**Background**

University groups that study walking and handling need a full-size, two-legged humanoid robot that they can program down to each joint. They work in motion-capture studios and ordinary laboratories, among people, desks and doors. The robot is to be built in small series, 50 a year.

**Goals**

- 43 driven axes, as the groups' motion software expects: six in each leg, three in the waist, seven in each arm, two in the neck and six in each five-fingered hand.
- Walk at 4 km/h.
- Land on one leg, with the knee bent up to 90 degrees, at 1.4 times the robot's own weight.
- Rise on both legs from a crouch with the knees bent to 120 degrees.
- Hold 3 kg in each hand at arm's length, with the grip at least 550 mm from the shoulder.
- Work for 2 hours on one charge.
- Walk 400 hours a year for five years.
- Know the angle of every leg, waist, arm and neck joint as soon as power comes, without a homing move.

**Constraints**

- Standing height 1.5 to 1.85 m; width at most 600 mm with the arms carried bent.
- Mass 62 kg.
- The drive supply is 46 V when full, to suit the groups' chargers and bench supplies.
- A stop button on the robot and another in the operator's hand must each cut all drive power, while the computers go on logging.
- It hangs from the laboratory's gantry on a two-legged sling when parked, and is caught by it in a fall.
- Dry rooms, 10 to 30 °C.
- The maker has a robot builder's usual workshop, with machining, sheet metal work, printing, electronics assembly and a test bay. Its suppliers offer castings, forgings, mouldings, extrusions, composites, gears, heat treatment and coatings.

## Design

**What the legs must carry**

I size the joints for an estimated 71 kg, which is 697 N; the real mass is still to be weighed. On one leg, the weight acts half the hip spacing from the hip. At 145 mm that is 697 × 0.145 = 101 N m on hip roll, and 142 N m in a landing at 1.4 times the weight.

The ankle lets the shin lean 57 degrees forward, so the knee stands at most 370 × sin 57° = 310 mm ahead of the ankle. With the load over the ankle, landing asks 697 × 1.4 × 0.31 = 302 N m of one knee. Rising on two legs asks 108 N m of each.

**Two kinds of gearing**

Hip pitch and knee must be strong and fast: 340 N m and 860 deg/s. An 80:1 strain wave gear would need 11,500 rpm from its motor, and the largest one I use elsewhere bears only 178 N m at peak. So these four joints get a 142 mm unit: an outer-rotor motor with one 7:1 planetary stage nested in its stator. It gives 51 × 7 × 0.95 = 339 N m and turns at 1,000 rpm. The price is mass: each stator alone weighs 1.4 kg.

Apart from the ankles, the other joints are slower, and take hollow strain wave units; in most of them the cable runs through the middle. The ankles need 1,150 deg/s, so they have a compound planetary gear of 29.7:1, at 5,700 rpm instead of 15,300. In all there are 31 units in six sizes.

**Hips that don't meet in the middle**

From the hip's centre to the back of its pitch unit's plug is 148 mm. Laid level, two units need 297 mm, and the hips are 290 apart. Wider hips would load hip roll further, by 7 N m for each 10 mm a side. I tilt the pitch axes 35 degrees down and outward instead, which leaves about 5 mm between the units' housings.

**A knee driven from the thigh**

A motor on the knee axis is simpler, but lies 430 mm below the hip. Set high on the outside of the thigh it lies 186 mm below, and its inertia about the hip falls by (430/186)², a factor of 5.3. A crank and a link of equal levers, 42 mm, carry the motion down.

The controller holds the link to 10 kN. Torque is then 10,000 × 0.042 × cos(bend − 65.5°), limited by the motor to 340 N m: the full peak from 30 to 101 degrees, 244 at 120 and 133 at 137. The link is crooked by 10 mm to pass the knee shaft. Its 18 × 14 mm section sees 40 MPa of compression and 132 MPa of bending, together 172 against a yield of about 500 for 7075-T6. Even if every stride loaded it so, that is ±86 MPa, against about 160 in fatigue. The crank's pin is held at both ends, by a cheek that runs in the inner thigh.

**Ankles pulled by rods**

Motors at the ankle would put their mass at the leg's far end. Both sit in the shin, one above the other, and work the foot through two rods that join it 80 mm apart. Together they pitch it; against each other they roll it. Pitch has a peak of 40 N m, which one unit can give (1.7 × 29.7 × 0.8). That moves the foot's pressure point 40/697 = 57 mm, while the toe is 168 mm ahead. The robot therefore walks flat-footed and can't push off from its toes. Roll's peak of 12 N m moves the point 17 mm sideways.

**Other joints, need against supply**

- Hip pitch: the peak of 340 N m holds a landing's 976 N up to 348 mm off the hip.
- Hip roll: 101 N m standing, 142 landing; 89 rated, 175 peak.
- Hip yaw: turning on one rubber sole takes about 697 × 0.8 × 0.08 = 45 N m; 55 rated. Its axis follows the thigh, which leans 41 degrees with the knee at 90 and the hip over the ankle. A landing then puts 142 × sin 41° = 93 N m on it; 105 peak.
- Waist: in a full bow, with the arms stretched, both payloads take 6 × 9.81 × 0.97 = 57 N m. Of the 160 peak, 103 remain for the trunk's own weight. The rated 80 leave only 23, so such a bow is for moments at most; the share of the trunk and arms themselves has still to be worked out.
- Shoulder: 3 × 9.81 × 0.624 = 18.4 N m from the payload; 28 rated, 65 peak.
- Elbow: 10.4 N m from the payload; 14 rated, 30 peak.
- Wrist pitch: 4.5 N m; 6 rated, 11 peak.
- Neck: 1 kg at 100 mm is 1 N m; 2 rated.

The hip roll unit's crossed rollers bear 22 kN on a 72 mm circle, or 790 N m of tilt, over twice the peak of hip pitch.

**Links, covers and what they are made from**

There are dozens of different links, and 50 sets a year don't carry casting or forging tools for each. Most links are milled from 7075-T6, many as L-shaped brackets with inside corners of 4 or 6 mm radius for an end mill; the round ones are turned. Unit housings are turned. Gears are hobbed and case-hardened; the planetary's ring is broached. The thigh is two milled shells on a cap, so that crank and link can be put in before it is closed. The body's curved covers are printed in resin: they carry little, and their curves need no tool.

I buy motors, strain wave and ankle gears, bearings, rod ends, cameras, computers, battery and the hands. Each hand packs six drives into a palm, a development of its own.

**Power, stopping and knowing the angles**

The battery holds 1,170 Wh. Over two hours that is 585 W, of which the two computers take up to 85. It sits in the middle of the torso and slides out at the back.

The stop button, the wireless receiver and the braking resistor's thermostat lie in one loop. Opening it drops the drive contactor; the 24 V converter is fed ahead of the contactor, so the computers stay on. Every unit has an absolute code disc on its output. In the hollow units it sits on the cable tube, in the planetary ones on a rod through the sun gear.

**Cables that bend at every step**

Five years of 400 hours, at one stride a second, make 7.2 million bends. High-flex cable lasts 10 million if bent no tighter than 7.5 diameters. The leg's 9 mm cable would need a 68 mm radius. I split it at hip pitch into two 4.5 mm cores and a thin data pair, which need 34 mm, in a loop with 410 mm free. At the hip's end of travel I estimate 38 mm, still to be tested. Roll and yaw only twist the cable inside their hollow units.

**Building and servicing it**

Each unit is closed and tested on the bench with no cable hanging from it. Then come the pelvis, the legs with their hip units, the waist, the torso with its computers, battery and covers, the head, and last the arms with their hands. The driver board lies under the rear cover, behind four screws; at the knee, the plug's guard comes off first, and a unit enclosed by its link, such as shoulder yaw, must be taken out. Changing the battery means undoing six screws of the back cover and four of its own, so it is charged in place.

**Check against the brief**

- 43 axes: met, 31 in the body and 12 in the hands.
- Height: met, 1,671 mm of at most 1,850. Width: met, 509 mm of 600, over the knee units' guards.
- Mass 62 kg: missed, at an estimated 71 kg, mainly through the large hip and knee motors. Even without their four stators, 4 × 1.4 = 5.6 kg, it would be too heavy, so before release I need the buyer's answer: will 71 kg do?
- Landing: to be tested. With hip and load over the ankle in side view, the sums hold: 302 of 340 N m at the knee, 142 of 175 at hip roll and 93 of 105 at hip yaw. But 40 mm further forward the load takes the ankle's whole peak, and 40 mm further back the knee's.
- Crouch: met by calculation; 108 N m against 244 at 120 degrees.
- Payload: the grip is 624 mm out, against 550, so reach is met. The joints' peaks cover the load. The fingers must hook under it: four give 4 × 0.75/0.074 = 41 N at their tips, against 29 N. Holding it for long is to be tested, since the payload leaves only 9.6 N m of the shoulder's rating and 3.6 of the elbow's for the arm's own weight, whose moment I must first work out.
- 4 km/h and 2 hours: to be tested.
- Dry rooms, 10 to 30 °C: not shown yet; the motors' heat at rated torque has to be measured at 30 °C.
- Five years: to be tested. The leg loops' cable is rated for it at the estimated bends; gears, bushes and the cables that twist are still unproven.
- Angles at power-on: met, by the absolute discs on all 31 outputs; knee and ankle angles follow from their cranks'. 46 V: met, with 11 cells in series at 4.2 V.
- Stops: missed. Both cut drive power, but through a single contactor. Its mirror contact shows whether the main contacts have opened, and after a stop the motion computer starts no drive unless they have. Yet if they weld, neither stop works: before release, a second contactor must go in series, monitored in the same way. The tray over the battery is full, so the second one's place and the way of its thick leads are still to be found, and the model doesn't have it. The joints' driver boards go dead too, so the computers log on without joint angles. I have still to ask the buyer whether that is enough; if not, the boards' logic needs a supply from ahead of the contactors.
- Gantry: to be tested. The two eyes are 110 mm apart under a head 118 mm wide: the sling needs a spreader bar that holds its legs out past the head, and so pulls the eyes sideways, as does a robot that tips over. Plain M8 eyes are good for 140 kg in a straight pull only. These are swivelling ones, good for 300 kg from any side, and the deck is flat out to 70 mm from its middle, to seat their 26 mm feet. The sling comes with the spreader bar and, above it, a shock absorber of tear webbing that gives at 2,000 N, neither of them in the model yet; one eye alone bears 300 × 9.81 = 2,943 N. With 200 mm of slack, the most that the manual allows, it tears by 697 × 0.2/(2,000 − 697) = 0.107 m, and has 200 mm to give. The robot is then caught 307 mm down, before its legs are folded as far as in the crouch, which is 403 mm down; the hoist must follow it into a crouch. Such a fall leaves 93 mm of the webbing, too little for another, so it must then be changed. The jerk of a fall is still unproven, and needs a drop test.

One weak spot is only eased: there are no brakes, so the robot folds when stopped and needs the gantry. The legs' driver boards short their motors' windings whenever power goes, so that it sinks more slowly: a capacitor on each board keeps the lower transistors of its bridge on. Shoulder pitch and roll have the same board as the ankles, and so are braked too. How slowly it sinks has to be tested, and the legs and shoulders are stiffer to move by hand meanwhile. No controller limits this braking, so before release it must also be tested that it doesn't overload the hips' and shoulders' gears or the knee's link.

Weak spots that stay open: standing long on one leg overloads hip roll unless the trunk leans over that leg, which the controller must see to. Arms can't hang straight beside straight legs, because the hands would meet the knee units; the controller must bar that too. The hip loops stand far out behind and brush each other in a deep squat, so they need a guide or a sleeve, which isn't drawn. The head camera's cable flexes with the head and is a wear part; a flexing test must set when it is changed.

design.py (build123d, millimetres) builds the pieces and their assembly, and ends with product, the parts list, where each made piece names the folder of its shop programs. Its other words: bodies: what moves as one, the first standing still; joins: how the copies of a body hold; joints: a tree, each at 0 in the pose drawn; loops: pins that close a linkage; couples: gears, screws, belts and cables; cables: drawn only; order: each copy with the way it comes from, and how far; show: about six seconds of the product at work; yearly: how many are made in a year; spec: the ratings, loads, sizes and flows of such a product; drives: what moves each axis; tools: tool points with their payload; balances: it walks, flies, swims or balances; tolerances: datums, sizes and fits that matter, by piece. Part 1 of 5:

FILE: design.py
"""Full-size electric humanoid: 43 driven axes, 31 rotary units of six sizes, two bought hands."""

import functools
import math
from bisect import bisect
from collections import defaultdict
from itertools import accumulate
from types import SimpleNamespace as Sizes

from build123d import *


# Links are drawn upright, for the left side: X forward, Y to the robot's left, Z up.
X, Y, Z = Vector(1, 0, 0), Vector(0, 1, 0), Vector(0, 0, 1)

# ---------------------------------------------------------------- fits and screws
PLAY = 0.03  # a pilot is this much under its H7 bore
MILLED = 0.1  # play of a bore or spigot that an end mill finishes
GRIP = 0.02  # a bore for a pressed pin or bush is this much under size
OVER = 0.02  # hardened pins come this much over size
BUSH = Sizes(seat=0.02, outside=0.05, bore=0.09)  # a plain bush and its seat, over size: pressed in, it closes by 0.03 and leaves its pin 0.04 of play
STRAIN = 0.0018  # interference of a steel hub on a ground shaft, per mm of diameter
NIP = 0.01  # interference of a ball bearing's pressed ring
SLIP = 0.02  # play of its other ring, which a spring may push along
GLUE = 0.04  # play of a bonded seat
LEAD = 0.5  # lead-in chamfer
PILOT = 2  # depth of pilots and dowels
# Metric screws by size: pitch, clearance hole, ISO 4762 head, counterbore, key.
METRIC = {2: (0.4, 2.4, 3.8, 4.3, 1.5), 2.5: (0.45, 2.9, 4.5, 5, 2), 3: (0.5, 3.4, 5.5, 6, 2.5), 4: (0.7, 4.5, 7, 7.6, 3), 5: (0.8, 5.5, 8.5, 9.5, 4),
          6: (1, 6.6, 10, 11, 5), 8: (1.25, 9, 13, 14, 6), 10: (1.5, 11, 16, 17, 8), 12: (1.75, 13.5, 18, 19, 10)}
# All screws are of class 12.9 (button heads 10.9), and go in with a medium threadlocker.
SINK = 0.3  # a cap head lies this far under its face
LENGTHS = (4, 5, 6, 8, 10, 12, 14, 16, 18, 20, 22, 25, 28, 30, 32, 35, 40, 45, 50, 55, 60)
BUTTON = {3: (5.7, 1.65, 2), 4: (7.6, 2.2, 2.5), 8: (14, 4.4, 5)}  # ISO 7380: head, height, key
SHOULDER_SCREW = Sizes(d=6, length=12, m=5, thread=9.5, head=(10, 4.5), key=3)  # ISO 7379
SET_SCREW = Sizes(m=3, length=5, tip=2.3, key=1.5)  # ISO 4026
BOARD = 1.6


# ---------------------------------------------------------------- rotary units, insides
def hollow_unit(d, **given):
    """Sizes of a hollow unit. Its axis is Z, the face that it is bolted by is z = 0, and the output points up."""
    u = Sizes(d=d, ring=5, ledge=0.8, spring=0.5, lip=1, air=0.5, sensing=6, wall=1.5, cord=1, liner=1.1, seal=2, **given)
    u.face = u.plate + 1
    u.front = -u.gear  # reducer to housing
    u.mesh = u.front + PILOT + u.air  # where the teeth begin
    u.stack0 = u.front - u.ring + u.air - u.coil
    u.stack1 = u.stack0 - u.stack
    u.back = u.stack1 - u.coil - u.air - PILOT  # housing to end plate
    u.seat0 = u.front + u.ledge  # front face of the front rotor bearing
    u.seat1 = u.back + PILOT - u.air  # and of the rear one
    u.board = u.seat1 - u.bearing[2] - u.spring - u.lip - u.sensing
    u.end = u.board - BOARD - u.parts - u.wall
    u.tie_head = u.end + u.tie + SINK
    u.tie_length = min(n for n in LENGTHS if n >= u.front - u.tie_head + 2 * u.tie)  # a tie screw goes two diameters or more into the reducer
    u.tapped = math.ceil(u.tie_head + u.tie_length - u.front + 1.5)
    u.recess = min(u.flex + 3, u.mount[2] - u.tie - 6)
    u.room = u.mount[2] - METRIC[u.tie][3] - 2
    u.tail = u.bearing[0] - 1  # the rotor shaft's rear end
    u.way = u.tube[0] - 2 * u.tube[1]  # the cable's way through the tube
    u.boss = max(u.socket, u.tube[0] + 2)  # what the tube socket and the code disc's hub take of the board
    u.track = u.boss + 7.2  # the code disc's circle of marks
    return u


# mount and out: count, thread and circle of the screws. bearing: bore, outside, width. motor: outside, bore, rotor's bore. rollers: across those of the output bearing. magnet: the rotor's encoder ring.
# plate and web: thickness of what is bolted to the housing and to the output. socket: diameter. amps: through the tube. grams: reducer, stator, rotor. All but the outside diameter
# Unit 96 carries the leg on rollers of 22 kN static rating, on a circle of 72: they bear 790 N m of tilt, over twice the hip pitch's peak.
U96 = hollow_unit(96, mount=(8, 5, 85), out=(8, 5, 45), tie=4, dowel=4, plate=14, web=18, pilot=72, hub=68, spigot=28, race=15, rollers=8, gear=32, flex=62, teeth=9,
                  motor=(76, 54, 28), stack=14, coil=3, bearing=(20, 27, 4), magnet=32, tube=(16, 1), parts=5, socket=18, amps=60, grams=(1000, 270, 135), newton_metres=4.2)
U84 = hollow_unit(84, mount=(8, 5, 73), out=(8, 5, 45), tie=3, dowel=4, plate=11, web=9, pilot=60, hub=57, spigot=28, race=11, rollers=5, gear=26, flex=62, teeth=8,
                  motor=(66, 48, 22), stack=16, coil=3, bearing=(17, 23, 4), magnet=29, tube=(12, 1), parts=5, socket=14, amps=30, grams=(600, 215, 115), newton_metres=3.75)
U64 = hollow_unit(64, mount=(6, 4, 56), out=(6, 4, 33), tie=2.5, dowel=2.5, plate=7, web=7, pilot=45, hub=43, spigot=20, race=9, rollers=3, gear=21, flex=42, teeth=6,
                  motor=(50, 35, 19), stack=10, coil=3, bearing=(15, 21, 4), magnet=27, tube=(10, 1), parts=4.5, socket=11, amps=15, grams=(270, 92, 44), newton_metres=1.7)
U56 = hollow_unit(56, mount=(6, 3, 48), out=(6, 3, 28), tie=2.5, dowel=2, plate=5, web=7, pilot=39, hub=37, spigot=18, race=8, rollers=3, gear=19, flex=35, teeth=5,
                  motor=(38, 26, 15), stack=9, coil=2, bearing=(12, 18, 4), magnet=24, tube=(8, 0.8), parts=4.5, socket=9, amps=10, grams=(185, 47, 21), newton_metres=0.6)
U42 = hollow_unit(42, mount=(4, 3, 35), out=(4, 3, 18), tie=2, dowel=2, plate=5, web=5, pilot=27, hub=25, spigot=10, race=7, rollers=3, gear=16, flex=28, teeth=4,
                  motor=(29, 19, 12), stack=8, coil=2, bearing=(10, 15, 4), magnet=20, tube=(6, 0.6), parts=4, socket=9, amps=5, grams=(85, 26, 9), newton_metres=0.23)
HOLLOW = (U96, U84, U64, U56, U42)
# Heights over a driver board's inner face: the tube socket's flange, the cable tube's end, the output's optical code disc and the rotor's magnet ring.
SENSE = Sizes(flange=1, tube=2, disc=(2.5, 3.2), magnet=(4, 5.6))
RETAINER = Sizes(groove=0.7, wide=0.5, thick=0.45, wall=1, gap=3)  # a spiral ring: its groove over the bore, and the groove's width; its thickness, how far it covers the bearing, and its gap
# An O-ring presses each driver board on its seat, and takes up the laminate's 0.16 either way; two dowels in its rim locate it. free: the recess over the board.
CLAMP = Sizes(cord=1.5, squeeze=0.3, free=0.3, dowel=(2.5, 6), play=0.05)
# The ankles' gearbox has four stepped planets between a fixed and an output ring gear, so that a large sun gives 29.7:1. Teeth, and the width of each row
COMPOUND = Sizes(module=0.5, sun=40, planets=(22, 19), rings=(84, 81), row=4.5)
ANKLE_RATIO = round((1 + COMPOUND.rings[0] / COMPOUND.sun) / (1 - COMPOUND.rings[0] * COMPOUND.planets[1] / (COMPOUND.rings[1] * COMPOUND.planets[0])), 1)
SOCKET = Sizes(high=7.5, floor=3, reach=0.8, head=0.6, pins=0.27, pin=0.16)  # in diameters: the plug's half length and height, the pins' circle and size
TUBE_PLUG = Sizes(play=0.6, floor=2, mouth=6, body=9, boot=12, wall=0.4, proud=2)  # play in the tube; heights over the board; the release sleeve's wall, and how far it stands out of the output
SOCKET_AMPS = {9: 10, 11: 15, 14: 30, 18: 60}
BLACK, GREY, SILVER = "black anodised", "#77777c anodised aluminium", "aluminium"

# The planetary unit of hip pitch and knee: the gear stage nests inside the stator, the rotor runs outside it. Gears, bearings and motor
U142 = Sizes(d=142, flange=160, mount=(10, 4, 152), out=(10, 6, 80), face=5, web=12, spigot=36, dowel=5, pilot=120, nose=3, front=-8, collar=-12, barrel=137, floor=-48, trough=(84, -54), cone=((142, -54), (134, -57), (92, -58.5)),
             roller=(100, 116, 8), roller_z=-7, clamp=0.04, sleeve=104, seal=111, ring_screws=(8, 4, 129), case_screws=(5, 3, 152), ring_flange=-13, ring_end=-34,
             module=0.8, sun=18, planet=45, ring=108, backlash=0.06, planets=3, planet_z=(-31, -13), pin=(12, 38), vent=3, needle=(12, 18, 16), washer=(12.2, 26, 1), cage=(30, 70, 4.5), cage_seat=3.5, end_play=0.2, pin_position=0.015,
             motor=(128, 96), stack=(-46, -15.5), coil=2.5, rotor=(129, 135), rotor_z=-52, hub=(-47, -43), dish=(86, 94), hub_rim=(-53, -49), hub_holes=(6, 20, 60), hub_boss=(22, -38),
             spline=15, bearing=(10, 19, 5), seat0=-12, seat1=-52.5, spring=0.8, tail=8, magnet=13, sun_bore=5, rod=(4, 60), track=25.2, board=-58.5, socket=18, newton_metres=51)
# The cap over its driver is the bridge's heat sink. gap_pad: bore, outside and thickness of the soft pad between them. cans: diameter, height, circle and angles of the bulk capacitors on the board.
CAP142 = Sizes(d=84, mount=(4, 3, 73), tie=3, board=U142.board, wall=4, end=U142.board - BOARD - 7.5, room=65, leads=28.5, gap_pad=(34, 52, 2.6), cans=(10, 16.5, 53, (45, 75, 105, 135)),
               socket=U142.socket, magnet=U142.magnet, track=U142.track, clock=90)
GUARD = Sizes(d=88, lip=1.5, top=CAP142.end - 14, wall=2, bevel=3, slot=20, screws=6, screw=14, sunk=4.3)  # over the knee's plug
# The flat phase leads leave the stator by a slot in the ring gear, and run outside the housing, under a duct: corners as (radius, z).
LEADS = Sizes(thick=2.5, wide=11, slot=(56.5, -10.3), notch=-18.5, channel=2.7, wall=1.2, way=((60.5, -11.75), (72.6, -11.75), (72.6, -61), (44, -57.2), (CAP142.leads, -57.2)), duct=(75.2, -64, -59.8, 10))
ORBIT = U142.module * (U142.sun + U142.planet) / 2
RATIO = 1 + U142.ring / U142.sun
PLANET_FACES = (U142.planet_z[0] + U142.end_play / 2, U142.planet_z[1] - U142.end_play / 2)  # between the thrust washers

# ---------------------------------------------------------------- skeleton
# Places of the axes, each from the one before.
HIP = Sizes(y=145, tilt=35, flange=65, roll=72, yaw=100)  # from the hip's centre: the faces of the pitch, roll and yaw outputs
WAIST = Sizes(z=118, roll=62, pitch=50, side=44, yaw=56)
SHOULDER = Sizes(y=190, z=290, pitch=48, roll=36, yaw=70, cable=-49)
ARM = Sizes(elbow=200, side=34, twist=125, pitch=75, roll=48, wrist_side=28, hand=36)
NECK = Sizes(z=351, pitch=ARM.pitch)
# The thigh is two milled halves on a cap. Walls, pillars, ribs, window and the cable's way
THIGH = Sizes(length=330, inset=10, half=38, plate=7, wall=4.5, edge=10, top=-9, unit=(-12, -86), rim=84, knee=36, boss=(70, 22.5),
              front=(46, -70, 28), ham=(-188, -258, 150), ends=(-72, 50), ribs=(-61, 37), rib=(11, -33), screw_z=-16, cable=(5, -23), grommet=(15, 10), pillars=((37, -170), (30, -225), (21, -275)), pillar=(12, 8),
              window=((-40, -172, 8), (22, -172, 8), (7, -272, 8), (-20, -272, 8)), opening=(-128, -296))
# A crank and a link, in a parallelogram, turn the knee. Each knee bearing takes 4.8 of the link's 10 kN, 6.6 with the side moment, and is rated 10 kN at rest. Link, pins and bearings
KNEE = Sizes(lever=42, phase=24.5, pin=16, pin_length=40, crank_pin=(16, 45, 8, 16), boss=28, bush=(16, 18, 12), eye=16, link=14, shank=9, crook=(10, 44), crank=(104, 11), bearing=(40, 62, 12),
             shaft=30, head=(45, 2.5), cap_floor=7, bore=22, short=0.3, recess=(72, 22), slot=15)
# A second cheek ties the crank's pin to a post, and runs in the inner thigh: its bearing takes 5.8 of the link's 10 kN, and is rated 12 kN at rest. All of it
CHEEK = Sizes(face=THIGH.half + KNEE.slot / 2, thick=10.5, seat=7, post=22, waist=60, bearing=(50, 72, 12), bearing_z=62, shoulder=55, bore=40, boss=84)
# The shin holds both ankle units, one over the other, and has a window above the ankle. Slot and pockets
SHIN = Sizes(length=370, half=24, head=30, lug=15, units=((2, -119), (8, -195)), bulge=(5, 38.5), neck=(12, -305), toe=12, edge=4, slot=(3, -83.5),
             taper=((24, -230), (12, -282), (12, -305), (23, -338)), fork=(15, -337), pocket=((-8, -58, 4), (20, -34, 4), (23, -80, 4), (-12, -80, 4)), pocket_floor=11,
             window=((6, -250, 11), (0, -288, 4)))
# Two cranks and rods tilt the foot on a cross. Bushes, pins and threads
ANKLE = Sizes(height=65, lever=50, phase=18.5, crank=(U64.web, 16), ball=(19, 11, 18), eye=(26, 8), shank=(13, 38, 18), rod=8, thread=24, span=40, cross=(14, 9), pin=(8, 20, 5, 8), groove=(7, 3.2, 9.5), stop=10, bush=(8, 12, 8), flange=(16, 1), ear=8, ear_half=11,
              post=9, relief=(13, 4), base=(-47, -39), base_x=(-56, 26), base_half=22, screws=((-46, 16), (17, 16)))
# The upper crank steps outward, so that it and its rod pass outside the thigh when the knee folds. riser: from the unit's axis; hub and arm: from the output's face. All of it
DOG_LEG = Sizes(hub=11, riser=(21, 37), arm=(25, 36))
# Rows of the sculpted bodies: place along the piece, extent across, extent in height, fullness. The foot's pockets and all walls
FOOT = Sizes(sole=3, rows=[(-66, 29, 15, 4), (-30, 30, 17, 4.5), (10, 28, 17, 4.5), (45, 30, 16, 3.5), (85, 40, 12, 3), (118, 43, 10, 3), (168, 40, 8, 3)], heel=28, back=-64, toe=46,
             pockets=(((-34, 0, 14), (2, 0, 14)), ((40, 0, 13), (92, 0, 24))), pocket=6)
PANEL = Sizes(wall=2, sunk=4, outer=[(128, -74, 54, 14), (170, -59, 49, 14), (215, -43, 41, 12), (260, -37, 35, 10), (300, -34, 32, 9), (362, -31, 30, 8)],
              inner=[(20, -82, 60, 11), (86, -88, 64, 15), (130, -78, 57, 15), (175, -57, 48, 13), (220, -42, 40, 10), (267, -34, 31, 8)],
              outer_screws=((-48, -168), (33, -190), (-1, -283)), inner_screws=((-74, -75), (50, -75), (-33, -160), (18, -250)))
# Two plates hold the rings of the hip units. The rear plate and the inertial sensor
PELVIS = Sizes(half=83, ring=16, lug=36, lug_screws=24, plate=8, dado=2, boss=47,
               edge=[(0, -16, 16), (61, 12, 6), (107, 78, 6), (87, 92, 8)], dip=(0, 64, 50), window=[(0, 2, 5), (34, 22, 5), (52, 58, 6), (0, 46, 20)], imu=(30, 24, 10), imu_z=36, slot=(25.5, 63.5, -13), slot_size=(13, 8))
# Cradle, side frames, trays and deck, under the covers
TORSO = Sizes(half=78, side=10, depth=50, foot=52, knee=58, tab=(62, 92), notch=(26, 62), wall=8, top=336, deck=(324, 350), deck_flat=74, trays=(93, 250), tray=6, tray_x=(-101, 52), tray_half=58,
              screws=34, tabs=(28, 44), coax=(22, 46), eyes=((-35, 55), (-35, -55)), barrel=(84, 71, 76), panel=3, cover_screws=(112, 210, 308))
# Vents (count, pitch, height, width) and the stop button on the back
CHEST = Sizes(wall=2.5, front=[(86, 88, 45), (180, 88, 53), (250, 88, 53), (334, 88, 51)], back=[(86, 88, 64), (170, 88, 68), (230, 88, 67), (334, 88, 66)],
              full=4, edge=8, brow={1: 60, -1: 84}, vents=(5, 9, 3, 60), stop=(-106, 284), lug=13, well=7, rim=8)
# Battery, computers, power board and cables
# pod: width, foot, top and depth of the block on the battery's lid that has its on/off button and its charging socket.
BATTERY = Sizes(x=(-101, 47), half=68, high=150, lid=3, plug=(-70, 0), plug_size=(38, 17), plug_z=(-14, 28), poles=19, pod=(44, 156, 188, 13), grip=(198, 240))
COMPUTERS = Sizes(motion=(112, 84, 28, 146), vision=(104, 60, 28, 220), camera=(90, 25, 25, 284), receiver=(48, 18, 16, 261), inset=10)  # width, height, depth, z
POWER = Sizes(x=(-38, 46), half=52, holes=4, spacer=4, poles=11, contactor=(34, 36, 32, -66, 38), converter=(37, 46, 14, -66, -43), resistor=(40, 28, 15, 15, -38),  # length, width, height, x, y
              branches={"left leg": (-23, 30.5, 18), "right leg": (-23, -30.5, 18), "waist": (14, 40, 14), "left arm": (31, 35, 11), "right arm": (31, -35, 11), "neck": (14, -40, 9)},  # x, y, socket
              terminals={"supply": (-28, 0), "converter": (-3, -46), "resistor": (-3, -36), "coil": (-3, 47), "stop": (-3, 39), "thermostat": (25, -47), "receiver": (41, -34), "vision": (40, 18), "motion": (40, -18), "data": (40, 0)})
# Power cores, all in FEP for 200 C: supply 16 mm2, leg 2 x 6, shin, waist and braking resistor 2 x 1.5, arm 2 x 0.75, forearm 2 x 0.5, wrist 2 x 0.34.
# In diameters: the least bend of a cable that lies still, and the bend that a flexing loop is laid on. Then the cables' diameters; a grommet's wall, and the squeeze of one that grips.
CABLE = Sizes(bend=3.1, flex=10, supply=6.5, leg=9, shin=5, arm=4, wrist=3, grommet=1, squeeze=0.2)
# The loops over waist, hip pitch, knee and elbow are of high-flex robot cable (wires of 0.05, FEP), rated for 10 million bends on 7.5 diameters; they stay wider than that to the ends of the joints' ranges.
# The knee's is a round cable in a PUR jacket. The others are three loose strands, two power cores and the jacketed data pair, which glued heat-shrink binds round only where they are held. Their diameters
STRANDS = Sizes(leg=4.5, waist=2.5, forearm=1.6, pair=2)
# Each loop's free length from hold to hold (clip, grommet or plug), alike on both sides. leg: the leg's branch over the waist. All
LOOPS = Sizes(waist=330, leg=450, hip=410, knee=300, elbow=160)
# Rubber-lined P-clips. seat: from the screw to the eye's outside. cradle: their screw in the torso's floor. thigh: for each of the inner panel's screws that takes one, the way from it to the eye. All
CLIP = Sizes(wide=8, wall=1.5, tab=2, seat=3.5, spacer=(3.2, 6, 10), cradle=(-44, 27), thigh={PANEL.inner_screws[0]: 250, PANEL.inner_screws[2]: 50})
# The arm's walls, spigot and cable slot
UPPER_ARM = Sizes(collar=(74, 66), flange=-13, top=61, waist=-62, end=(47, -160), spigot=(38, 24), screws=(-143, -153), head=31, neck=22, inner=-22, slot=(-112, 12, 28))
ELBOW_CAP = Sizes(d=58, thick=2.5, bevel=1.5, spigot=4)
SHOULDER_CAP = Sizes(d=75, wall=2.5, nose=46, round=22, notch=10, slot=(12, 26))  # off the axis, where the bracket's notch ends; the cable slot's width and end
SLEEVE = Sizes(rows=[(2, 24, -4, 48), (24, 27, -6, 52), (50, 27, -6, 50)], mid=22, notch=28, wall=2, screws=(18, 38))
# The helmet's shelf and screws, and the camera's body
HEAD = Sizes(rows=[(-36, 40, 0, 66), (-10, 50, -22, 80), (20, 56, -44, 95), (50, 59, -56, 99), (156, 59, -58, 95)], dome=72, wall=3, deck=37, deck_reach=(-22, 72), shelf=(-16, 34, 4),
             band=((80, 0, 40), (14, 0, 61.5)), peak=[(-16, 60, 5), (-16, 76, 5), (84, 67, 30), (124, 49, 1), (124, 43, 1), (66, 43, 40)], screws=((-8, 14), (26, 14)), camera=(26, 84, 22, 66),
             windows=([(10, 82, 7), (44, 79, 5), (36, 127, 6), (10, 138, 8)], [(52, 78, 5), (80, 76, 6), (64, 116, 12), (44, 124, 5)], [(-6, 63, 3), (42, 59, 3), (42, 67, 3), (-6, 71, 3)],
                      [(-46, 80, 5), (-22, 82, 6), (-22, 128, 6), (-41, 111, 12)], [(16, -6, 4), (28, -14, 4), (28, 28, 4), (0, 28, 4)],
                      [(40, -18, 3), (60, -6, 3), (60, 1, 3), (40, 1, 4)]),
             throat=[(-90, 46, 0), (-26, 46, 14), (8, -14, 30), (44, -32, 20), (72, -9, 10), (100, -9, 0), (100, -80, 0), (-90, -80, 0)])
# The bought hand, with its drives undrawn
HAND = Sizes(out=(4, 3, 28), web=5, spigot=14, dowel=2, face=0, wrist=(38, 12), rows=[(10, 19, 18), (34, 34, 17), (58, 41, 15), (86, 41, 13)], knuckle=95, pitch=20, finger=15, round=7.5, ear=2.9, link=1.5,
             base=38, tip=36, lever=5.5, curl=(18, 16), thumb=(27, -19, -40), thumb_reach=20, thumb_swing=25, thumb_droop=40)


def leg_of(u, role, side, reach, radius, at=0, dowels=(0,)):
    """One leg of a bracket: the seat or the flange of unit u on its inner or outer side, reach from the corner. dowels: the angles of a seat's dowel holes."""
    return Sizes(u=u, role=role, side=side, thick=u.web if role == "flange" else u.plate, reach=reach, radius=radius, at=at, dowels=dowels)


# The brackets between the units. Their seats, pilots and dowels
BEND, SMALL_BEND = 6, 4  # inside radius of the corners, for the end mill
BLENDS = {BEND: (6, 4), SMALL_BEND: (3, 2.5)}  # where a leg leaves the corner: its straight length, and the radius of the hollow
HIP_CLOCK = 360 / U96.mount[0]  # each hip roll unit stands one screw further round, in the dowel hole of its side, so that its plug looks up
HIP_PITCH_BRACKET = Sizes(bend=BEND, span=(-52, 52), legs=(leg_of(U96, "seat", "outer", HIP.flange, 50, dowels=(-HIP_CLOCK, HIP_CLOCK)), leg_of(U142, "flange", "outer", HIP.roll + U96.face, 52)))
HIP_ROLL_BRACKET = Sizes(bend=BEND, span=(-50, 50), legs=(leg_of(U96, "seat", "inner", HIP.roll, 50), leg_of(U96, "flange", "outer", HIP.yaw - 1, 34)))
WAIST_ROLL_BRACKET = Sizes(bend=BEND, span=(-WAIST.pitch - 25, -WAIST.pitch + 31), legs=(leg_of(U84, "seat", "inner", WAIST.roll, 44), leg_of(U84, "flange", "outer", WAIST.side - 1, 31, -WAIST.pitch)))
WAIST_PITCH_BRACKET = Sizes(bend=BEND, span=(-31, 31), legs=(leg_of(U84, "flange", "outer", WAIST.side + 9, 31), leg_of(U84, "flange", "inner", WAIST.yaw, 31)))
SHOULDER_PITCH_BRACKET = Sizes(bend=BEND, span=(-34, 34), legs=(leg_of(U64, "seat", "inner", SHOULDER.pitch, 34), leg_of(U64, "flange", "outer", SHOULDER.roll - 1, 25)))
SHOULDER_ROLL_BRACKET = Sizes(bend=BEND, span=(-24, 24), legs=(leg_of(U56, "flange", "outer", SHOULDER.roll + 7, 24), leg_of(U64, "flange", "inner", SHOULDER.yaw, 24)))
ELBOW_BRACKET = Sizes(bend=BEND, span=(-23, 23), legs=(leg_of(U42, "seat", "inner", ARM.side + 7, 23), leg_of(U56, "flange", "inner", ARM.twist - 1, 31)))
LONG_YOKE = Sizes(bend=BEND, span=(-16, 16), legs=(leg_of(U42, "seat", "inner", ARM.pitch, 22), leg_of(U42, "flange", "outer", ARM.wrist_side - 1, 16)))
WRIST_YOKE = Sizes(bend=SMALL_BEND, span=(18, 42), legs=(leg_of(U42, "seat", "inner", ARM.wrist_side + 5, 22, ARM.roll), leg_of(U42, "flange", "inner", ARM.wrist_side - 1, 15)))
HAND_ADAPTER = Sizes(bend=BEND, span=(-19, 19), legs=(leg_of(HAND, "flange", "outer", ARM.wrist_side + 5, 19), leg_of(U42, "flange", "inner", ARM.hand, 15)))
HEAD_YOKE = Sizes(bend=BEND, span=(-22, 22), legs=(leg_of(U42, None, "outer", ARM.wrist_side + 5, 22), leg_of(U42, "flange", "inner", HEAD.deck, 16)))

# ---------------------------------------------------------------- axes
# Range from upright standing, rated and peak N m, degrees a second. Rated torques, at most a third of the motor's peak through its gearing
# Gearing passes 80% (one planetary stage: 95%). Peak lasts a second or two; the controller holds it under the motor's, and under what the gear bears.
# The strain wave gears are of the high-torque kind. By flexspline and ratio, they bear on average and at peak, in N m:
# 62 at 80:1, 113 and 178; 62 at 50:1, 72 and 127; 42 at 80:1, 35 and 110 for a moment; 35 at 100:1, 14 and 36; 28 at 100:1, 9 and 11; 28 at 50:1, 5.5 and 8.
# The controller keeps the knee's link under 10 kN: the knee has its peak from 30 to 101 degrees, and 133 N m at the least. One figure stands for both
AXES = {"hip pitch": (-120, 120, 110, 340, 860), "hip roll": (-40, 90, 89, 175, 460), "hip yaw": (-45, 45, 55, 105, 460), "knee": (0, 137, 110, 340, 860),
        "ankle pitch": (-57, 20, 14, 40, 1150), "ankle roll": (-20, 20, 4, 12, 1150), "waist roll": (-16, 16, 80, 160, 460), "waist pitch": (-38, 78, 80, 160, 460),
        "waist yaw": (-47, 47, 80, 160, 460), "shoulder pitch": (-207, 117, 28, 65, 460), "shoulder roll": (-36, 160, 28, 65, 460), "shoulder yaw": (-148, 148, 14, 30, 460),
        "elbow": (-143, 12, 14, 30, 460), "forearm twist": (-153, 153, 6, 11, 360), "wrist pitch": (-55, 55, 6, 11, 360), "wrist roll": (-55, 55, 6, 11, 360),
        "neck yaw": (-60, 60, 2, 6, 360), "neck pitch": (-60, 60, 2, 6, 360)}
STANCE = Sizes(heading=-90, lean=-1, sway=-6)
POSE = {"waist roll": 4, "waist pitch": 22, "waist yaw": 0, "neck yaw": -33, "neck pitch": -9,
        "left hip pitch": -41, "left hip roll": 8, "left hip yaw": -33, "left knee": 75, "right hip pitch": -46, "right hip roll": 2, "right hip yaw": -17,
        "left shoulder pitch": -8, "left shoulder roll": 0, "left shoulder yaw": -4, "left elbow": -95, "left forearm twist": 0, "left wrist pitch": -14, "left wrist roll": 10,
        "right shoulder pitch": -5, "right shoulder roll": 25, "right shoulder yaw": -10, "right elbow": -45, "right forearm twist": 0, "right wrist pitch": 14, "right wrist roll": 10}


# ================================================================ features
def on(origin, normal, across=None):
    """A plane through origin."""
    normal = Vector(normal)
    return Plane(Vector(origin), x_dir=Vector(across) if across else (Y if abs(normal.X) > 0.9 else X), z_dir=normal)


def polar(r, degrees, centre=(0, 0)):
    return (centre[0] + r * math.cos(math.radians(degrees)), centre[1] + r * math.sin(math.radians(degrees)))


def bolt_circle(count, d, first=None):
    """Evenly spaced points, half a step off the X axis unless first is given."""
    return [polar(d / 2, (180 / count if first is None else first) + k * 360 / count) for k in range(count)]


def mirrored_pairs(points):
    return [(x, k * y) for x, y in points for k in (1, -1)]


def half_section(points):
    """The half section of a round piece from (diameter, z) or (diameter, z, chamfer)."""
    corners, out = [Vector(p[0] / 2, p[1]) for p in points], []
    for k, (p, c) in enumerate(zip(points, corners)):
        out += [c + (corners[j] - c).normalized() * p[2] for j in (k - 1, (k + 1) % len(points))] if len(p) > 2 else [c]
    with BuildSketch(Plane.XZ) as sketch:
        with BuildLine():
            Polyline(*out, close=True)
        make_face()
    return sketch.sketch


def turn(points, mode=Mode.ADD):
    return revolve(half_section(points), Axis.Z, mode=mode)


def ring(bore, outside, z0, z1, edge=None):
    c = (edge,) if edge else ()
    turn([(bore, z0, *c), (outside, z0, *c), (outside, z1, *c), (bore, z1, *c)])


def rounds_on(plane, points, profile, mode=Mode.SUBTRACT):
    """A round hole or boss at each point; profile is (diameter, depth under the plane)."""
    tool = turn([(0, -profile[0][1]), *((d, -z) for d, z in profile), *([(0, -profile[-1][1])] if profile[-1][0] else [])], Mode.PRIVATE)
    with Locations(plane), Locations(*points):
        add(tool, mode=mode)


def drill(plane, points, d, depth):
    rounds_on(plane, points, [(d, 0), (d, depth)])


def boss(plane, points, d, height, edge=0):
    rounds_on(plane, points, [(d - 2 * edge, -height), (d, edge - height), (d, 0)] if edge else [(d, -height), (d, 0)], Mode.ADD)


def bore(plane, points, d, depth):
    """A seat with a lead-in."""
    rounds_on(plane, points, [(d + 2 * LEAD, 0), (d, LEAD), (d, depth)])


def clearance(plane, points, m, depth, sunk=0):
    hole, wide = METRIC[m][1], METRIC[m][3]
    rounds_on(plane, points, [(wide, 0), (wide, sunk), (hole, sunk), (hole, depth)] if sunk else [(hole, 0), (hole, depth)])


def tap(plane, points, m, depth, through=False):
    """A thread; a blind one has the tap drill's hole and point under it."""
    pitch = METRIC[m][0]
    core, end = round(m - pitch + 0.01, 1), depth + 2 * pitch
    rounds_on(plane, points, [(m, 0), (m, depth)] + ([] if through else [(core, depth), (core, end), (0, end + core / 2 / math.tan(math.radians(70)))]))


def belt(circles):
    """A face inside a belt laid anticlockwise round circles (x, y, r); r = 0 is a corner, r < 0 a hollow."""
    runs = []
    for (x0, y0, r0), (x1, y1, r1) in zip(circles, circles[1:] + circles[:1]):
        way = math.atan2(y1 - y0, x1 - x0) - math.asin((r1 - r0) / math.hypot(x1 - x0, y1 - y0))
        side = Vector(math.sin(way), -math.cos(way))
        runs.append((Vector(x0, y0) + side * r0, Vector(x1, y1) + side * r1))
    with BuildSketch() as sketch:
        with BuildLine():
            for (a, b), (c, _) in zip(runs, runs[1:] + runs[:1]):
                Line(a, b)
                if (c - b).length > 1e-6:
                    TangentArc(b, c, tangent=b - a)
        make_face()
    return sketch.sketch


def outline(corners):
    """A face inside a polygon whose corners (x, y, r) are rounded."""
    circles = []
    for k, (x, y, r) in enumerate(corners):
        p = Vector(x, y)
        a, b = ((Vector(*corners[j][:2]) - p).normalized() for j in (k - 1, (k + 1) % len(corners)))
        centre = p + (a + b) * (r / abs(a.cross(b).Z)) if r else p
        circles.append((centre.X, centre.Y, r if b.cross(a).Z > 0 else -r))
    turning = sum(p[0] * q[1] - q[0] * p[1] for p, q in zip(corners, corners[1:] + corners[:1]))
    return belt(circles if turning > 0 else [(x, y, -r) for x, y, r in circles[::-1]])


def both_sides(half):
    """Corners (x, y, r) and their images across the X axis."""
    return half + [(x, -y, r) for x, y, r in half[::-1] if y]


def panel(x0, x1, y0, y1, r=0):
    return outline([(x0, y0, r), (x1, y0, r), (x1, y1, r), (x0, y1, r)])


def pad(plane, face, z0, z1, mode=Mode.ADD):
    """The face, drawn on the plane, from z0 to z1 along its normal."""
    return extrude(plane.offset(z0) * face, z1 - z0, dir=plane.z_dir, mode=mode)


def pocket(plane, face, z0, z1):
    pad(plane, face, z0, z1, Mode.SUBTRACT)


def seat_for(u, plane, dowels=(0,)):
    """The ring that a unit is bolted to: pilot, dowel and sunk screws. plane is the unit's own."""
    count, m, circle = u.mount
    bore(plane.reverse(), [(0, 0)], u.pilot, u.plate)
    drill(plane.reverse(), [polar(circle / 2, angle) for angle in dowels], u.dowel, u.plate)
    clearance(plane.offset(u.plate), bolt_circle(count, circle), m, u.plate, m + SINK)


def flange_for(u, plane, thick, points=None):
    """The face that a unit's output is bolted to: pilot, dowel and sunk screws. plane is the unit's own."""
    count, m, circle = u.out
    bore(plane.offset(u.face).reverse(), [(0, 0)], u.spigot, thick)
    drill(plane.offset(u.face).reverse(), [(circle / 2, 0)], u.dowel, thick)
    clearance(plane.offset(u.face + thick), points or bolt_circle(count, circle), m, thick, m + SINK)


def stock_length(grip, most):
    """The longest stock screw that goes no more than most into its thread."""
    return max(n for n in LENGTHS if n <= grip + most + 1e-6)


# ================================================================ standard parts
@functools.cache
def make_cap_screw(m, length):
    """ISO 4762."""
    with BuildPart() as part:
        turn([(0, -length), (m, -length), (m, 0), (METRIC[m][2], 0), (METRIC[m][2], m), (0, m)])
        with BuildSketch(Plane.XY.offset(m)):
            RegularPolygon(METRIC[m][4] / 2, 6, major_radius=False)
        extrude(amount=-0.55 * m, mode=Mode.SUBTRACT)
    return part.part


@functools.cache
def make_button_screw(m, length):
    """ISO 7380."""
    head, high, key = BUTTON[m]
    with BuildPart() as part:
        turn([(0, -length), (m, -length), (m, 0), (head, 0), (head, 0.2 * high), (0.8 * head, 0.65 * high), (0.5 * head, high), (0, high)])
        with BuildSketch(Plane.XY.offset(high)):
            RegularPolygon(key / 2, 6, major_radius=False)
        extrude(amount=-0.6 * high, mode=Mode.SUBTRACT)
    return part.part


def make_shoulder_screw():
    """ISO 7379."""
    s, (head, high) = SHOULDER_SCREW, SHOULDER_SCREW.head
    with BuildPart() as part:
        turn([(0, -s.length - s.thread), (s.m, -s.length - s.thread), (s.m, -s.length), (s.d - PLAY, -s.length, 0.3), (s.d - PLAY, 0), (head, 0), (head, high, LEAD), (0, high)])
        with BuildSketch(Plane.XY.offset(high)):
            RegularPolygon(s.key / 2, 6, major_radius=False)
        extrude(amount=-0.55 * high, mode=Mode.SUBTRACT)
    return part.part


def make_set_screw():
    """ISO 4026."""
    s = SET_SCREW
    with BuildPart() as part:
        turn([(0, -s.length), (s.m, -s.length, (s.m - s.tip) / 2), (s.m, 0), (0, 0)])
        with BuildSketch():
            RegularPolygon(s.key / 2, 6, major_radius=False)
        extrude(amount=-2, mode=Mode.SUBTRACT)
    return part.part


def make_bearing_inner(bearing):
    """The inner ring of a sealed ball bearing, with its balls."""
    d, outside, width = bearing
    land, wall = d + 0.3 * (outside - d), outside - 0.3 * (outside - d)
    with BuildPart() as part:
        turn([(d, 0), (land, 0), (land, 0.3 * width), (wall - 0.1, 0.3 * width), (wall - 0.1, 0.7 * width), (land, 0.7 * width), (land, width), (d, width)])
    return part.part


def make_bearing_outer(bearing):
    """The outer ring, with its seals."""
    d, outside, width = bearing
    land, wall, near = d + 0.3 * (outside - d) + 0.1, outside - 0.3 * (outside - d), 0.3 * width - 0.05
    seal = [(wall, 0), (wall, 0.3), (land, 0.3), (land, near), (wall, near)]
    with BuildPart() as part:
        turn([(outside, 0), *seal, *((a, width - z) for a, z in seal[::-1]), (outside, width)])
    return part.part


def make_ring(bore_d, outside, width):
    """A washer, bush or magnet ring."""
    with BuildPart() as part:
        ring(bore_d, outside, 0, width)
    return part.part


def make_o_ring(u):
    with BuildPart() as part:
        Torus((u.recess + 2 + u.cord) / 2, u.cord / 2)
    return part.part


def make_board_ring(u):
    """The O-ring on a driver board's rim."""
    with BuildPart() as part:
        Torus((int(u.room) + CLAMP.cord) / 2, CLAMP.cord / 2)
    return part.part


# ================================================================ hollow units, inside
def ties(u):
    return bolt_circle(4, u.mount[2])


def board_dowels(u, clock=0):
    return bolt_circle(2, u.mount[2], clock)


def dowel_seats(u, clock=0):
    """In the rim that a driver board lies on; each dowel goes in by half its length."""
    d, length = CLAMP.dowel
    drill(Plane.XY.offset(u.board).reverse(), board_dowels(u, clock), d - GRIP, length / 2 + 0.5)


def raceway(u, d):
    """The vee of the crossed rollers."""
    return [(d, (u.rollers - u.race) / 2), (d + u.rollers, -u.race / 2), (d, -(u.rollers + u.race) / 2)]


def make_output_race(u):
    """The fixed ring of the reducer's sealed crossed-roller bearing."""
    count, m, circle = u.mount
    with BuildPart() as part:
        turn([(u.hub + 0.1, PILOT), *raceway(u, u.hub + 0.1), (u.hub + 0.1, -u.race), (u.d, -u.race), (u.d, 0, LEAD), (u.pilot - PLAY, 0), (u.pilot - PLAY, PILOT, 0.3)])
        drill(Plane.XY, bolt_circle(count, circle), m, u.race)
        boss(Plane.XY, [(circle / 2, 0)], u.dowel - PLAY, PILOT, 0.3)
    return part.part


def tube_end(u):
    return u.face + PILOT - 1


def make_output_hub(u):
    """The turning ring, with the output face. The cable tube stops on the step in its bore."""
    count, m, circle = u.out
    top, seat = u.face + PILOT, u.tube[0] + GLUE
    with BuildPart() as part:
        turn([(u.way, top), (u.spigot - PLAY, top, 0.3), (u.spigot - PLAY, u.face), (u.hub, u.face), *raceway(u, u.hub), (u.hub, -u.race), (seat, -u.race), (seat, tube_end(u)), (u.way, tube_end(u))])
        drill(Plane.XY.offset(u.face), bolt_circle(count, circle), m, 2.5 * m)
        boss(Plane.XY.offset(u.face), [(circle / 2, 0)], u.dowel - PLAY, PILOT, 0.3)
    return part.part


def make_circular_spline(u, teeth=None):
    """The reducer's rigid ring, with a groove for the O-ring; in the ankle's gearbox, the fixed ring gear, whose teeth are narrower."""
    groove, step, cup, top = u.recess + 2, u.mesh - u.air / 2, u.flex + 3, u.mesh + (teeth or u.teeth)
    with BuildPart() as part:
        turn([(u.d, -u.race), (u.d, u.front), (groove + 3 * u.cord, u.front), (groove + 3 * u.cord, u.front + 0.8 * u.cord), (groove, u.front + 0.8 * u.cord), (groove, u.front),
              (u.recess, u.front), (u.recess, step), (u.flex + 0.1, step), (u.flex + 0.1, top), (cup, top), (cup, -u.race)])
        drill(Plane.XY.offset(u.front).reverse(), ties(u), u.tie, u.tapped)
    return part.part


def make_flexspline(u):
    floor, hole = -u.race - 1.5, u.tube[0] + 1
    with BuildPart() as part:
        turn([(hole, -u.race), (u.flex / 2, -u.race), (u.flex / 2, floor + 0.8), (u.flex, floor + 0.8), (u.flex, u.mesh), (u.flex - 1.4, u.mesh), (u.flex - 1.4, floor), (hole, floor)])
    return part.part


def pressed_on(u):
    """The bore of a hub on the rotor shaft's nose."""
    return round(u.bearing[0] * (1 - STRAIN) + NIP, 3)


def hub_collar(u):
    """The hub is pressed on until this collar meets the front bearing's inner ring, which sets it in the mesh."""
    return [(pressed_on(u), u.seat0, 0.3), (u.bearing[0] + 2, u.seat0), (u.bearing[0] + 2, u.mesh)]


def make_wave_generator(u):
    z0, z1, hub, rim = u.mesh, u.mesh + u.teeth, u.bearing[0] + 4, u.flex - 6
    with BuildPart() as part:
        turn([*hub_collar(u), (u.flex - 1.5, z0), (u.flex - 1.5, z1, 0.3), (rim, z1), (rim, z0 + 2), (hub, z0 + 2), (hub, z1), (pressed_on(u), z1)])
    return part.part


def make_planet_stages(u):
    """The ankle gearbox's stepped planets, and round their second row the output ring gear."""
    c, z0, hole = COMPOUND, u.mesh, u.tube[0] + 1
    sun, fixed, second, rim = c.module * c.sun + 0.1, c.module * c.rings[0], z0 + c.row + u.air, u.flex + 2.5
    with BuildPart() as part:
        turn([(hole, -u.race), (hole + 20, -u.race), (hole + 20, -u.race - 0.2), (rim, -u.race - 0.2), (rim, second), (fixed, second), (fixed, z0), (sun, z0), (sun, z0 + u.teeth + u.air), (hole, z0 + u.teeth + u.air)])
    return part.part


def make_input_sun(u):
    d = COMPOUND.module * COMPOUND.sun
    with BuildPart() as part:
        turn([*hub_collar(u), (d, u.mesh), (d, u.mesh + u.teeth, 0.3), (pressed_on(u), u.mesh + u.teeth)])
    return part.part


def make_stator(u):
    """A frameless stator: the stack between its potted end windings."""
    outside, inside, _ = u.motor
    winding = [(inside + 1, u.stack0), (inside + 1, u.stack0 + u.coil), (outside - 3, u.stack0 + u.coil), (outside - 3, u.stack0)]
    with BuildPart() as part:
        turn([(inside, u.stack0), *winding, (outside - GLUE, u.stack0), (outside - GLUE, u.stack1), *((d, u.stack0 + u.stack1 - z) for d, z in winding[::-1]), (inside, u.stack1)])
    return part.part


def make_rotor(u):
    with BuildPart() as part:
        ring(u.motor[2], u.motor[1] - 2 * u.air, u.stack1, u.stack0)
    return part.part


def make_housing(u, groove=True):
    """Seats the stator and centres the reducer. The front rotor bearing is the fixed one: between a ledge and a retaining ring, it takes the wave generator's thrust both ways."""
    _, outside, width = u.bearing
    nose, ledge = u.front + PILOT, u.seat0 - width
    with BuildPart() as part:
        turn([(outside + SLIP, nose, 0.3), (u.recess - PLAY, nose, LEAD), (u.recess - PLAY, u.front), (u.d, u.front, LEAD), (u.d, u.back, LEAD), (u.motor[0], u.back, LEAD), (u.motor[0], u.stack0),
              (u.motor[0] - 2, u.stack0), (u.motor[0] - 2, ledge - u.ledge), (outside - 2, ledge - u.ledge), (outside - 2, ledge), (outside + SLIP, ledge)])
        if groove:
            drill(Plane.XY.offset(u.seat0 + RETAINER.wide), [(0, 0)], outside + RETAINER.groove, RETAINER.wide)
        clearance(Plane.XY.offset(u.front), ties(u), u.tie, u.front - u.back)
    return part.part


def make_retaining_ring(u):
    """One turn of flat wire; its gap lets it close to pass the bore."""
    r = RETAINER
    with BuildPart() as part:
        ring(u.bearing[1] - 2 * r.wall, u.bearing[1] + r.groove, 0, r.thick)
        pocket(Plane.XY, panel(0, u.bearing[1], -r.gap / 2, r.gap / 2), 0, r.thick)
    return part.part


def shaft_nose(u):
    """The rotor shaft ends short of its hub's face, and leaves a seat for the seal."""
    return u.mesh + u.teeth - u.seal


def make_tube_seal(u):
    """Turns with the rotor and runs on the cable tube: it keeps the gear's grease from the encoders."""
    return make_ring(u.tube[0], u.bearing[0] + GLUE, u.seal)


def make_rotor_shaft(u):
    """Hollow. The wave generator is pressed on its nose; the magnets are bonded on its drum, and the encoder ring on its tail."""
    d, width, land, drum = u.bearing[0] + NIP, u.bearing[2], u.bearing[0] + 1.4, u.motor[2] - GLUE
    nose, (tail, shoulder) = shaft_nose(u), (u.board + z for z in SENSE.magnet)
    with BuildPart() as part:
        turn([(u.tube[0] + 0.5, nose), (d, nose, 0.3), (d, u.seat0 - width), (land, u.seat0 - width), (land, u.stack0 + 1.5), (drum + 2, u.stack0 + 1.5), (drum + 2, u.stack0),
              (drum, u.stack0), (drum, u.stack1), (land, u.stack1), (land, u.seat1), (d, u.seat1), (d, shoulder, 0.3), (u.tail - GLUE, shoulder), (u.tail - GLUE, tail, 0.3), (u.tube[0] + 0.5, tail)])
    return part.part


def make_end_plate(u):
    """The rear rotor bearing slides in it, on a wave spring. It houses the two encoders; the motor's leads pass through it."""
    outside, nose, floor = u.bearing[1], u.back + PILOT, u.board + u.sensing
    with BuildPart() as part:
        turn([(outside + SLIP, nose, 0.3), (u.motor[0] - PLAY, nose, LEAD), (u.motor[0] - PLAY, u.back), (u.d, u.back, LEAD), (u.d, u.board, LEAD), (u.room, u.board), (u.room, floor),
              (outside - 2, floor), (outside - 2, floor + u.lip), (outside + SLIP, floor + u.lip)])
        clearance(Plane.XY.offset(u.back), ties(u), u.tie, u.back - u.board)
        drill(Plane.XY.offset(nose), [lead_hole(u)], lead_size(u) + u.liner, nose - floor)
        dowel_seats(u)
    return part.part


def make_wave_spring(u, wall):
    """Preloads a rotor's two bearings."""
    # It is waved, and twice as high when free; here it is flat, and 0.04 into the ring that it presses on
    return make_ring(u.bearing[1] - 2 * wall, u.bearing[1] - 0.3, u.spring + 0.04)


def make_lead_bush(u):
    """Lines the end plate's hole for the leads."""
    with BuildPart() as part:
        ring(lead_size(u) + 0.2, lead_size(u) + u.liner - GLUE, u.board + u.sensing, u.back + PILOT)
    return part.part


def lead_size(u):
    """The motor's three phase leads in one sleeve."""
    return round(u.d / 30, 1)


def lead_hole(u):
    return (0, u.motor[0] / 2 - lead_size(u) / 2 - 1.9)


def make_unit_cover(u, clock=0):
    """Seats metal to metal; the O-ring in its rebate presses the driver board's rim. It steadies the socket against the cable's pull."""
    c, floor = CLAMP, u.end + u.wall
    top, rebate, squeezed = u.board - BOARD - c.free, int(u.room) + 2 * c.cord, u.board - BOARD - c.cord + c.squeeze
    with BuildPart() as part:
        turn([(u.mount[2] + 0.3, u.board), (u.d, u.board, LEAD), (u.d, u.end, 1), (u.socket + 0.1, u.end), (u.socket + 0.1, floor, 0.3), (u.room, floor), (u.room, squeezed), (rebate, squeezed), (rebate, top),
              (u.mount[2] + 0.3, top)])
        clearance(Plane.XY.offset(u.end).reverse(), ties(u), u.tie, u.board - u.end, u.tie + SINK)
        drill(Plane.XY.offset(u.board), board_dowels(u, clock), c.dowel[0] + 2 * c.play, c.dowel[1] / 2 + 0.5)
    return part.part


def make_cable_tube(u):
    """Faced to length and bonded in the output: guides the cable, and carries the code disc 0.8 clear of the rotor. It is polished for the seal."""
    z0, z1 = u.board + SENSE.tube, tube_end(u)
    with BuildPart() as part:
        turn([(u.way, z0), (u.tube[0], z0, 0.2), (u.tube[0], z1, 0.2), (u.way, z1)])
    return part.part


def make_code_disc(u, d=None):
    """The output's angle is read by light, so that the rotor's magnet can't disturb it. Its plastic hub stops on the end of the cable tube, or of a rod d."""
    (z0, z1), (d, way) = SENSE.disc, (d, 0) if d else (u.tube[0], u.way)
    with BuildPart() as part:
        turn([(way, SENSE.tube - 0.5), (d + 2, SENSE.tube - 0.5), (d + 2, z0), (u.track + 4, z0), (u.track + 4, z1), (d + GLUE, z1, 0.3), (d + GLUE, SENSE.tube), (way, SENSE.tube)])
    return part.part

def make_magnet_ring(u):
    return make_ring(u.tail, u.magnet, SENSE.magnet[1] - SENSE.magnet[0])


def make_cable_bush(u):
    """Lines the link's bore over the tube's mouth, and flares so that the cable can bend away."""
    z0, z1 = u.face + PILOT, u.face + min(u.web, -THIGH.top)
    with BuildPart() as part:
        turn([(u.way, z0), (u.spigot - 2 * MILLED, z0, 0.3), (u.spigot - 2 * MILLED, z1), (u.spigot - 2.6, z1), (u.way, z0 + 1)])
    return part.part


def socket_pins(d):
    """A socket's two power pins, and their holes' diameter."""
    return [(k * SOCKET.pins * d, 0) for k in (1, -1)], round(SOCKET.pin * d, 1)


def make_driver_board(u):
    """Notched round the tie screws; two drilled half holes fit the dowels."""
    with BuildPart() as part:
        with BuildSketch():
            Circle(u.mount[2] / 2)
            with Locations(*ties(u)):
                Circle(METRIC[u.tie][1] / 2, mode=Mode.SUBTRACT)
            with Locations(*board_dowels(u)):
                Circle((CLAMP.dowel[0] + CLAMP.play) / 2, mode=Mode.SUBTRACT)
        extrude(amount=BOARD)
        drill(Plane.XY.offset(BOARD), *socket_pins(u.socket), BOARD)
    return part.part


def make_socket(d):
    """A round keyed socket for power and data; it stands on the board at z = 0."""
    with BuildPart() as part:
        turn([(0, 0), (d, 0), (d, SOCKET.high), (d - 2, SOCKET.high), (d - 2, SOCKET.floor), (0, SOCKET.floor)])
        pad(Plane.XY, panel(d / 2 - 1.8, d / 2 - 0.5, -0.6, 0.6), SOCKET.floor, SOCKET.high)
    return part.part


def make_plug(d):
    """Its T plug: the cable comes in at one end, along X, and may go on from the other."""
    with BuildPart() as part:
        ring(0, d - 2 + 2 * GRIP, SOCKET.floor, SOCKET.high)
        pocket(Plane.XY, panel(d / 2 - 1.9, d, -0.7, 0.7), 0, SOCKET.high)
        pad(Plane.XY, panel(-SOCKET.reach * d, SOCKET.reach * d, -d / 2, d / 2, d / 4), SOCKET.high, SOCKET.high + SOCKET.head * d)
    return part.part


def make_tube_socket(u):
    """Stands under the board, on the pins of the socket on top. Its flange covers their tails; its keyed nose reaches into the cable tube."""
    p, d = TUBE_PLUG, u.way - TUBE_PLUG.play
    with BuildPart() as part:
        turn([(0, 0), (u.socket, 0), (u.socket, SENSE.flange), (d, SENSE.flange), (d, p.mouth), (d - 1, p.mouth), (d - 1, p.floor), (0, p.floor)])
        pad(Plane.XY, panel(d / 2 - 0.9, d / 2 - 0.3, -0.3, 0.3), p.floor, p.mouth)
    return part.part


def sleeve_length(u):
    return u.face + PILOT + TUBE_PLUG.proud - u.board


def make_tube_plug(u, sleeve=True):
    """Goes into the closed unit from the output. Its sleeve, in which the cable twists, pushes it home, and frees the latch when it is pulled; without a sleeve, the plug that ends a chain."""
    p, d, end = TUBE_PLUG, u.way - TUBE_PLUG.play, sleeve_length(u)
    shank, top = d - 1 + 2 * GRIP, [(d, end), (d - 2 * p.wall, end, 0.2), (d - 2 * p.wall, p.boot), (0, p.boot)] if sleeve else [(d, p.body), (0, p.body)]
    with BuildPart() as part:
        turn([(0, p.floor), (shank, p.floor), (shank, p.mouth), (d, p.mouth), *top])
        pocket(Plane.XY, panel(d / 2 - 1, d, -0.4, 0.4), 0, p.mouth)
    return part.part


# ================================================================ sculpted bodies
def section(x, y0, y1, z0, z1, n, mid, slope, side):
    """The outline across X at x: y0 to y1 wide at height mid, z0 to z1 high. n: 2 an ellipse, 3 full, 6 nearly square; (above, below) if they differ. Both halves lean in from mid by slope, the draft."""
    y, half, edges = (y0 + y1) / 2, (y1 - y0) / 2, []
    for high, power in zip((z1 - mid, z0 - mid), n if isinstance(n, tuple) else (n, n)):
        if abs(high) < 1e-6:
            edges.append(Edge.make_line((x, y1, mid), (x, y0, mid)))
            continue
        lean = min(slope * abs(high), 0.6 * half)
        turns = [k * math.pi / 400 for k in range(401)]
        rise = [abs(math.sin(t)) ** (2 / power) if 0 < k < 400 else 0 for k, t in enumerate(turns)]
        fine = [Vector(x, y + (half - lean * r) * math.copysign(abs(math.cos(t)) ** (2 / power), math.cos(t)), mid + high * r) for t, r in zip(turns, rise)]
        run = [0, *accumulate((b - a).length for a, b in zip(fine, fine[1:]))]
        spots = [(bisect(run, s := run[-1] * k / 12) - 1, s) for k in range(1, 12)]
        points = [fine[0], *(fine[i] + (fine[i + 1] - fine[i]) * ((s - run[i]) / (run[i + 1] - run[i])) for i, s in spots), fine[-1]]
        ways = [Vector(0, -lean, way * high).normalized() * (run[-1] / 12) for way in (1, -1)]
        edges.append(Edge.make_spline(points, ways, parameters=list(range(13)), scale=False))
    return Wire([edges[side < 0], Edge.make_line((x, y0, mid), (x, y1, mid))] if side else edges)


def closing(s, depth, how):
    """Rows that close the end s over depth: a "dome", a barrel about "y" or "z" (which narrows at its tip, for draft), or "flat" with an edge of that radius."""
    x, y0, y1, z0, z1, n, mid = s
    y, out = (y0 + y1) / 2, []
    for f in (0.12, 0.2, 0.3, 0.4, 0.5, 0.6, 0.7, 0.8, 0.87, 0.93, 0.97, 0.99, 1):
        fy, fz = {"dome": (f, f), "y": (1, f), "z": (f, 1 - (1 - f) ** 4 * 1.3), "flat": (1, 1)}[how]
        edge = abs(depth) * (1 - f) * (how == "flat")
        out.append((x + depth * (1 - math.sqrt(1 - f * f)), y + (y0 - y) * fy + edge, y + (y1 - y) * fy - edge, mid + (z0 - mid) * fz + edge, mid + (z1 - mid) * fz - edge, n, mid))
    return out


def even(rows):
    """Rows at even steps, on curves that pass through the given ones and never overshoot them: a loft through uneven sections bulges."""
    flat = [(*r[:5], *(r[5] if isinstance(r[5], tuple) else (r[5], r[5])), r[6]) for r in rows]
    steps = [math.hypot(b[0] - a[0], max(abs(v - u) for u, v in zip(a[1:5], b[1:5]))) for a, b in zip(flat, flat[1:])]
    rates = [[(v - u) / h for u, v in zip(a, b)] for a, b, h in zip(flat, flat[1:], steps)]
    slopes = [rates[0], *([2 * p * q / (p + q) if p * q > 0 else 0 for p, q in zip(a, b)] for a, b in zip(rates, rates[1:])), rates[-1]]
    out, count = [], min(max(round(sum(steps) / 15), 20), 40)
    for i in range(count):
        s, k = i * sum(steps) / (count - 1), 0
        while k < len(steps) - 1 and s > steps[k]:
            s, k = s - steps[k], k + 1
        t, h = s / steps[k], steps[k]
        r = [(1 + 2 * t) * (1 - t) ** 2 * a + t * (1 - t) ** 2 * h * p + t * t * (3 - 2 * t) * b + t * t * (t - 1) * h * q for a, b, p, q in zip(flat[k], flat[k + 1], slopes[k], slopes[k + 1])]
        out.append((*r[:5], (r[5], r[6]), r[7]))
    return out


def laid(rows, wall, start, end, past):
    rows = [(*r[:5], r[5] if len(r) > 5 else 2.5, r[6] if len(r) > 6 else (r[3] + r[4]) / 2) for r in rows]
    if wall:
        slope = lambda k, i: (rows[min(k + 1, len(rows) - 1)][i] - rows[max(k - 1, 0)][i]) / (rows[min(k + 1, len(rows) - 1)][0] - rows[max(k - 1, 0)][0])
        rows = [(r[0], *(r[i] + wall * math.hypot(1, slope(k, i)) * (1 if i % 2 else -1) for i in range(1, 5)), *r[5:]) for k, r in enumerate(rows)]
    for way, how in ((1, start), (-1, end)):
        first, rest = (rows[0], rows[1:]) if way > 0 else (rows[-1], rows[-2::-1])
        first = (first[0] + way * (wall if how else -past * bool(wall)), *first[1:])
        rows = ((closing(first, way * max(how[0] - wall, 1), how[1]) if how else [first]) + rest)[::way]
    return even(rows)


def body(rows, wall=0.0, start=None, end=None, side=0, past=1.0, draft=1.5, at=Plane.XY):
    """A smooth solid along X through rows (x, y0, y1, z0, z1, n, mid); n and mid may be left off; mid = z0 (a flat bottom) is for solid bodies with square or dome ends only.
    start, end: (depth, "dome", "y", "z" or "flat") closes that end inside the first or last x, round or with an edge radius, and the next row lies further in than depth; None cuts it square and leaves it open.
    With wall: the room inside, which runs past an open end. side: 1 or -1 gives only what lies above or below mid; a room then reaches 1 past it, so that a half shell is the one less the other. at: where X, Y and Z lie."""
    rows = [(*r[:6], r[6] - side * bool(wall)) for r in laid(rows, wall, start, end, past)]
    near = [(rows[max(k - 1, 0)], rows[min(k + 1, len(rows) - 1)]) for k in range(len(rows))]
    steep = [min(math.hypot(1, max(abs(b[1] - a[1]), abs(b[2] - a[2])) / (b[0] - a[0])), 4) for a, b in near]
    return Solid.make_loft([at * section(*r, math.tan(math.radians(draft)) * s, side) for r, s in zip(rows, steep)])
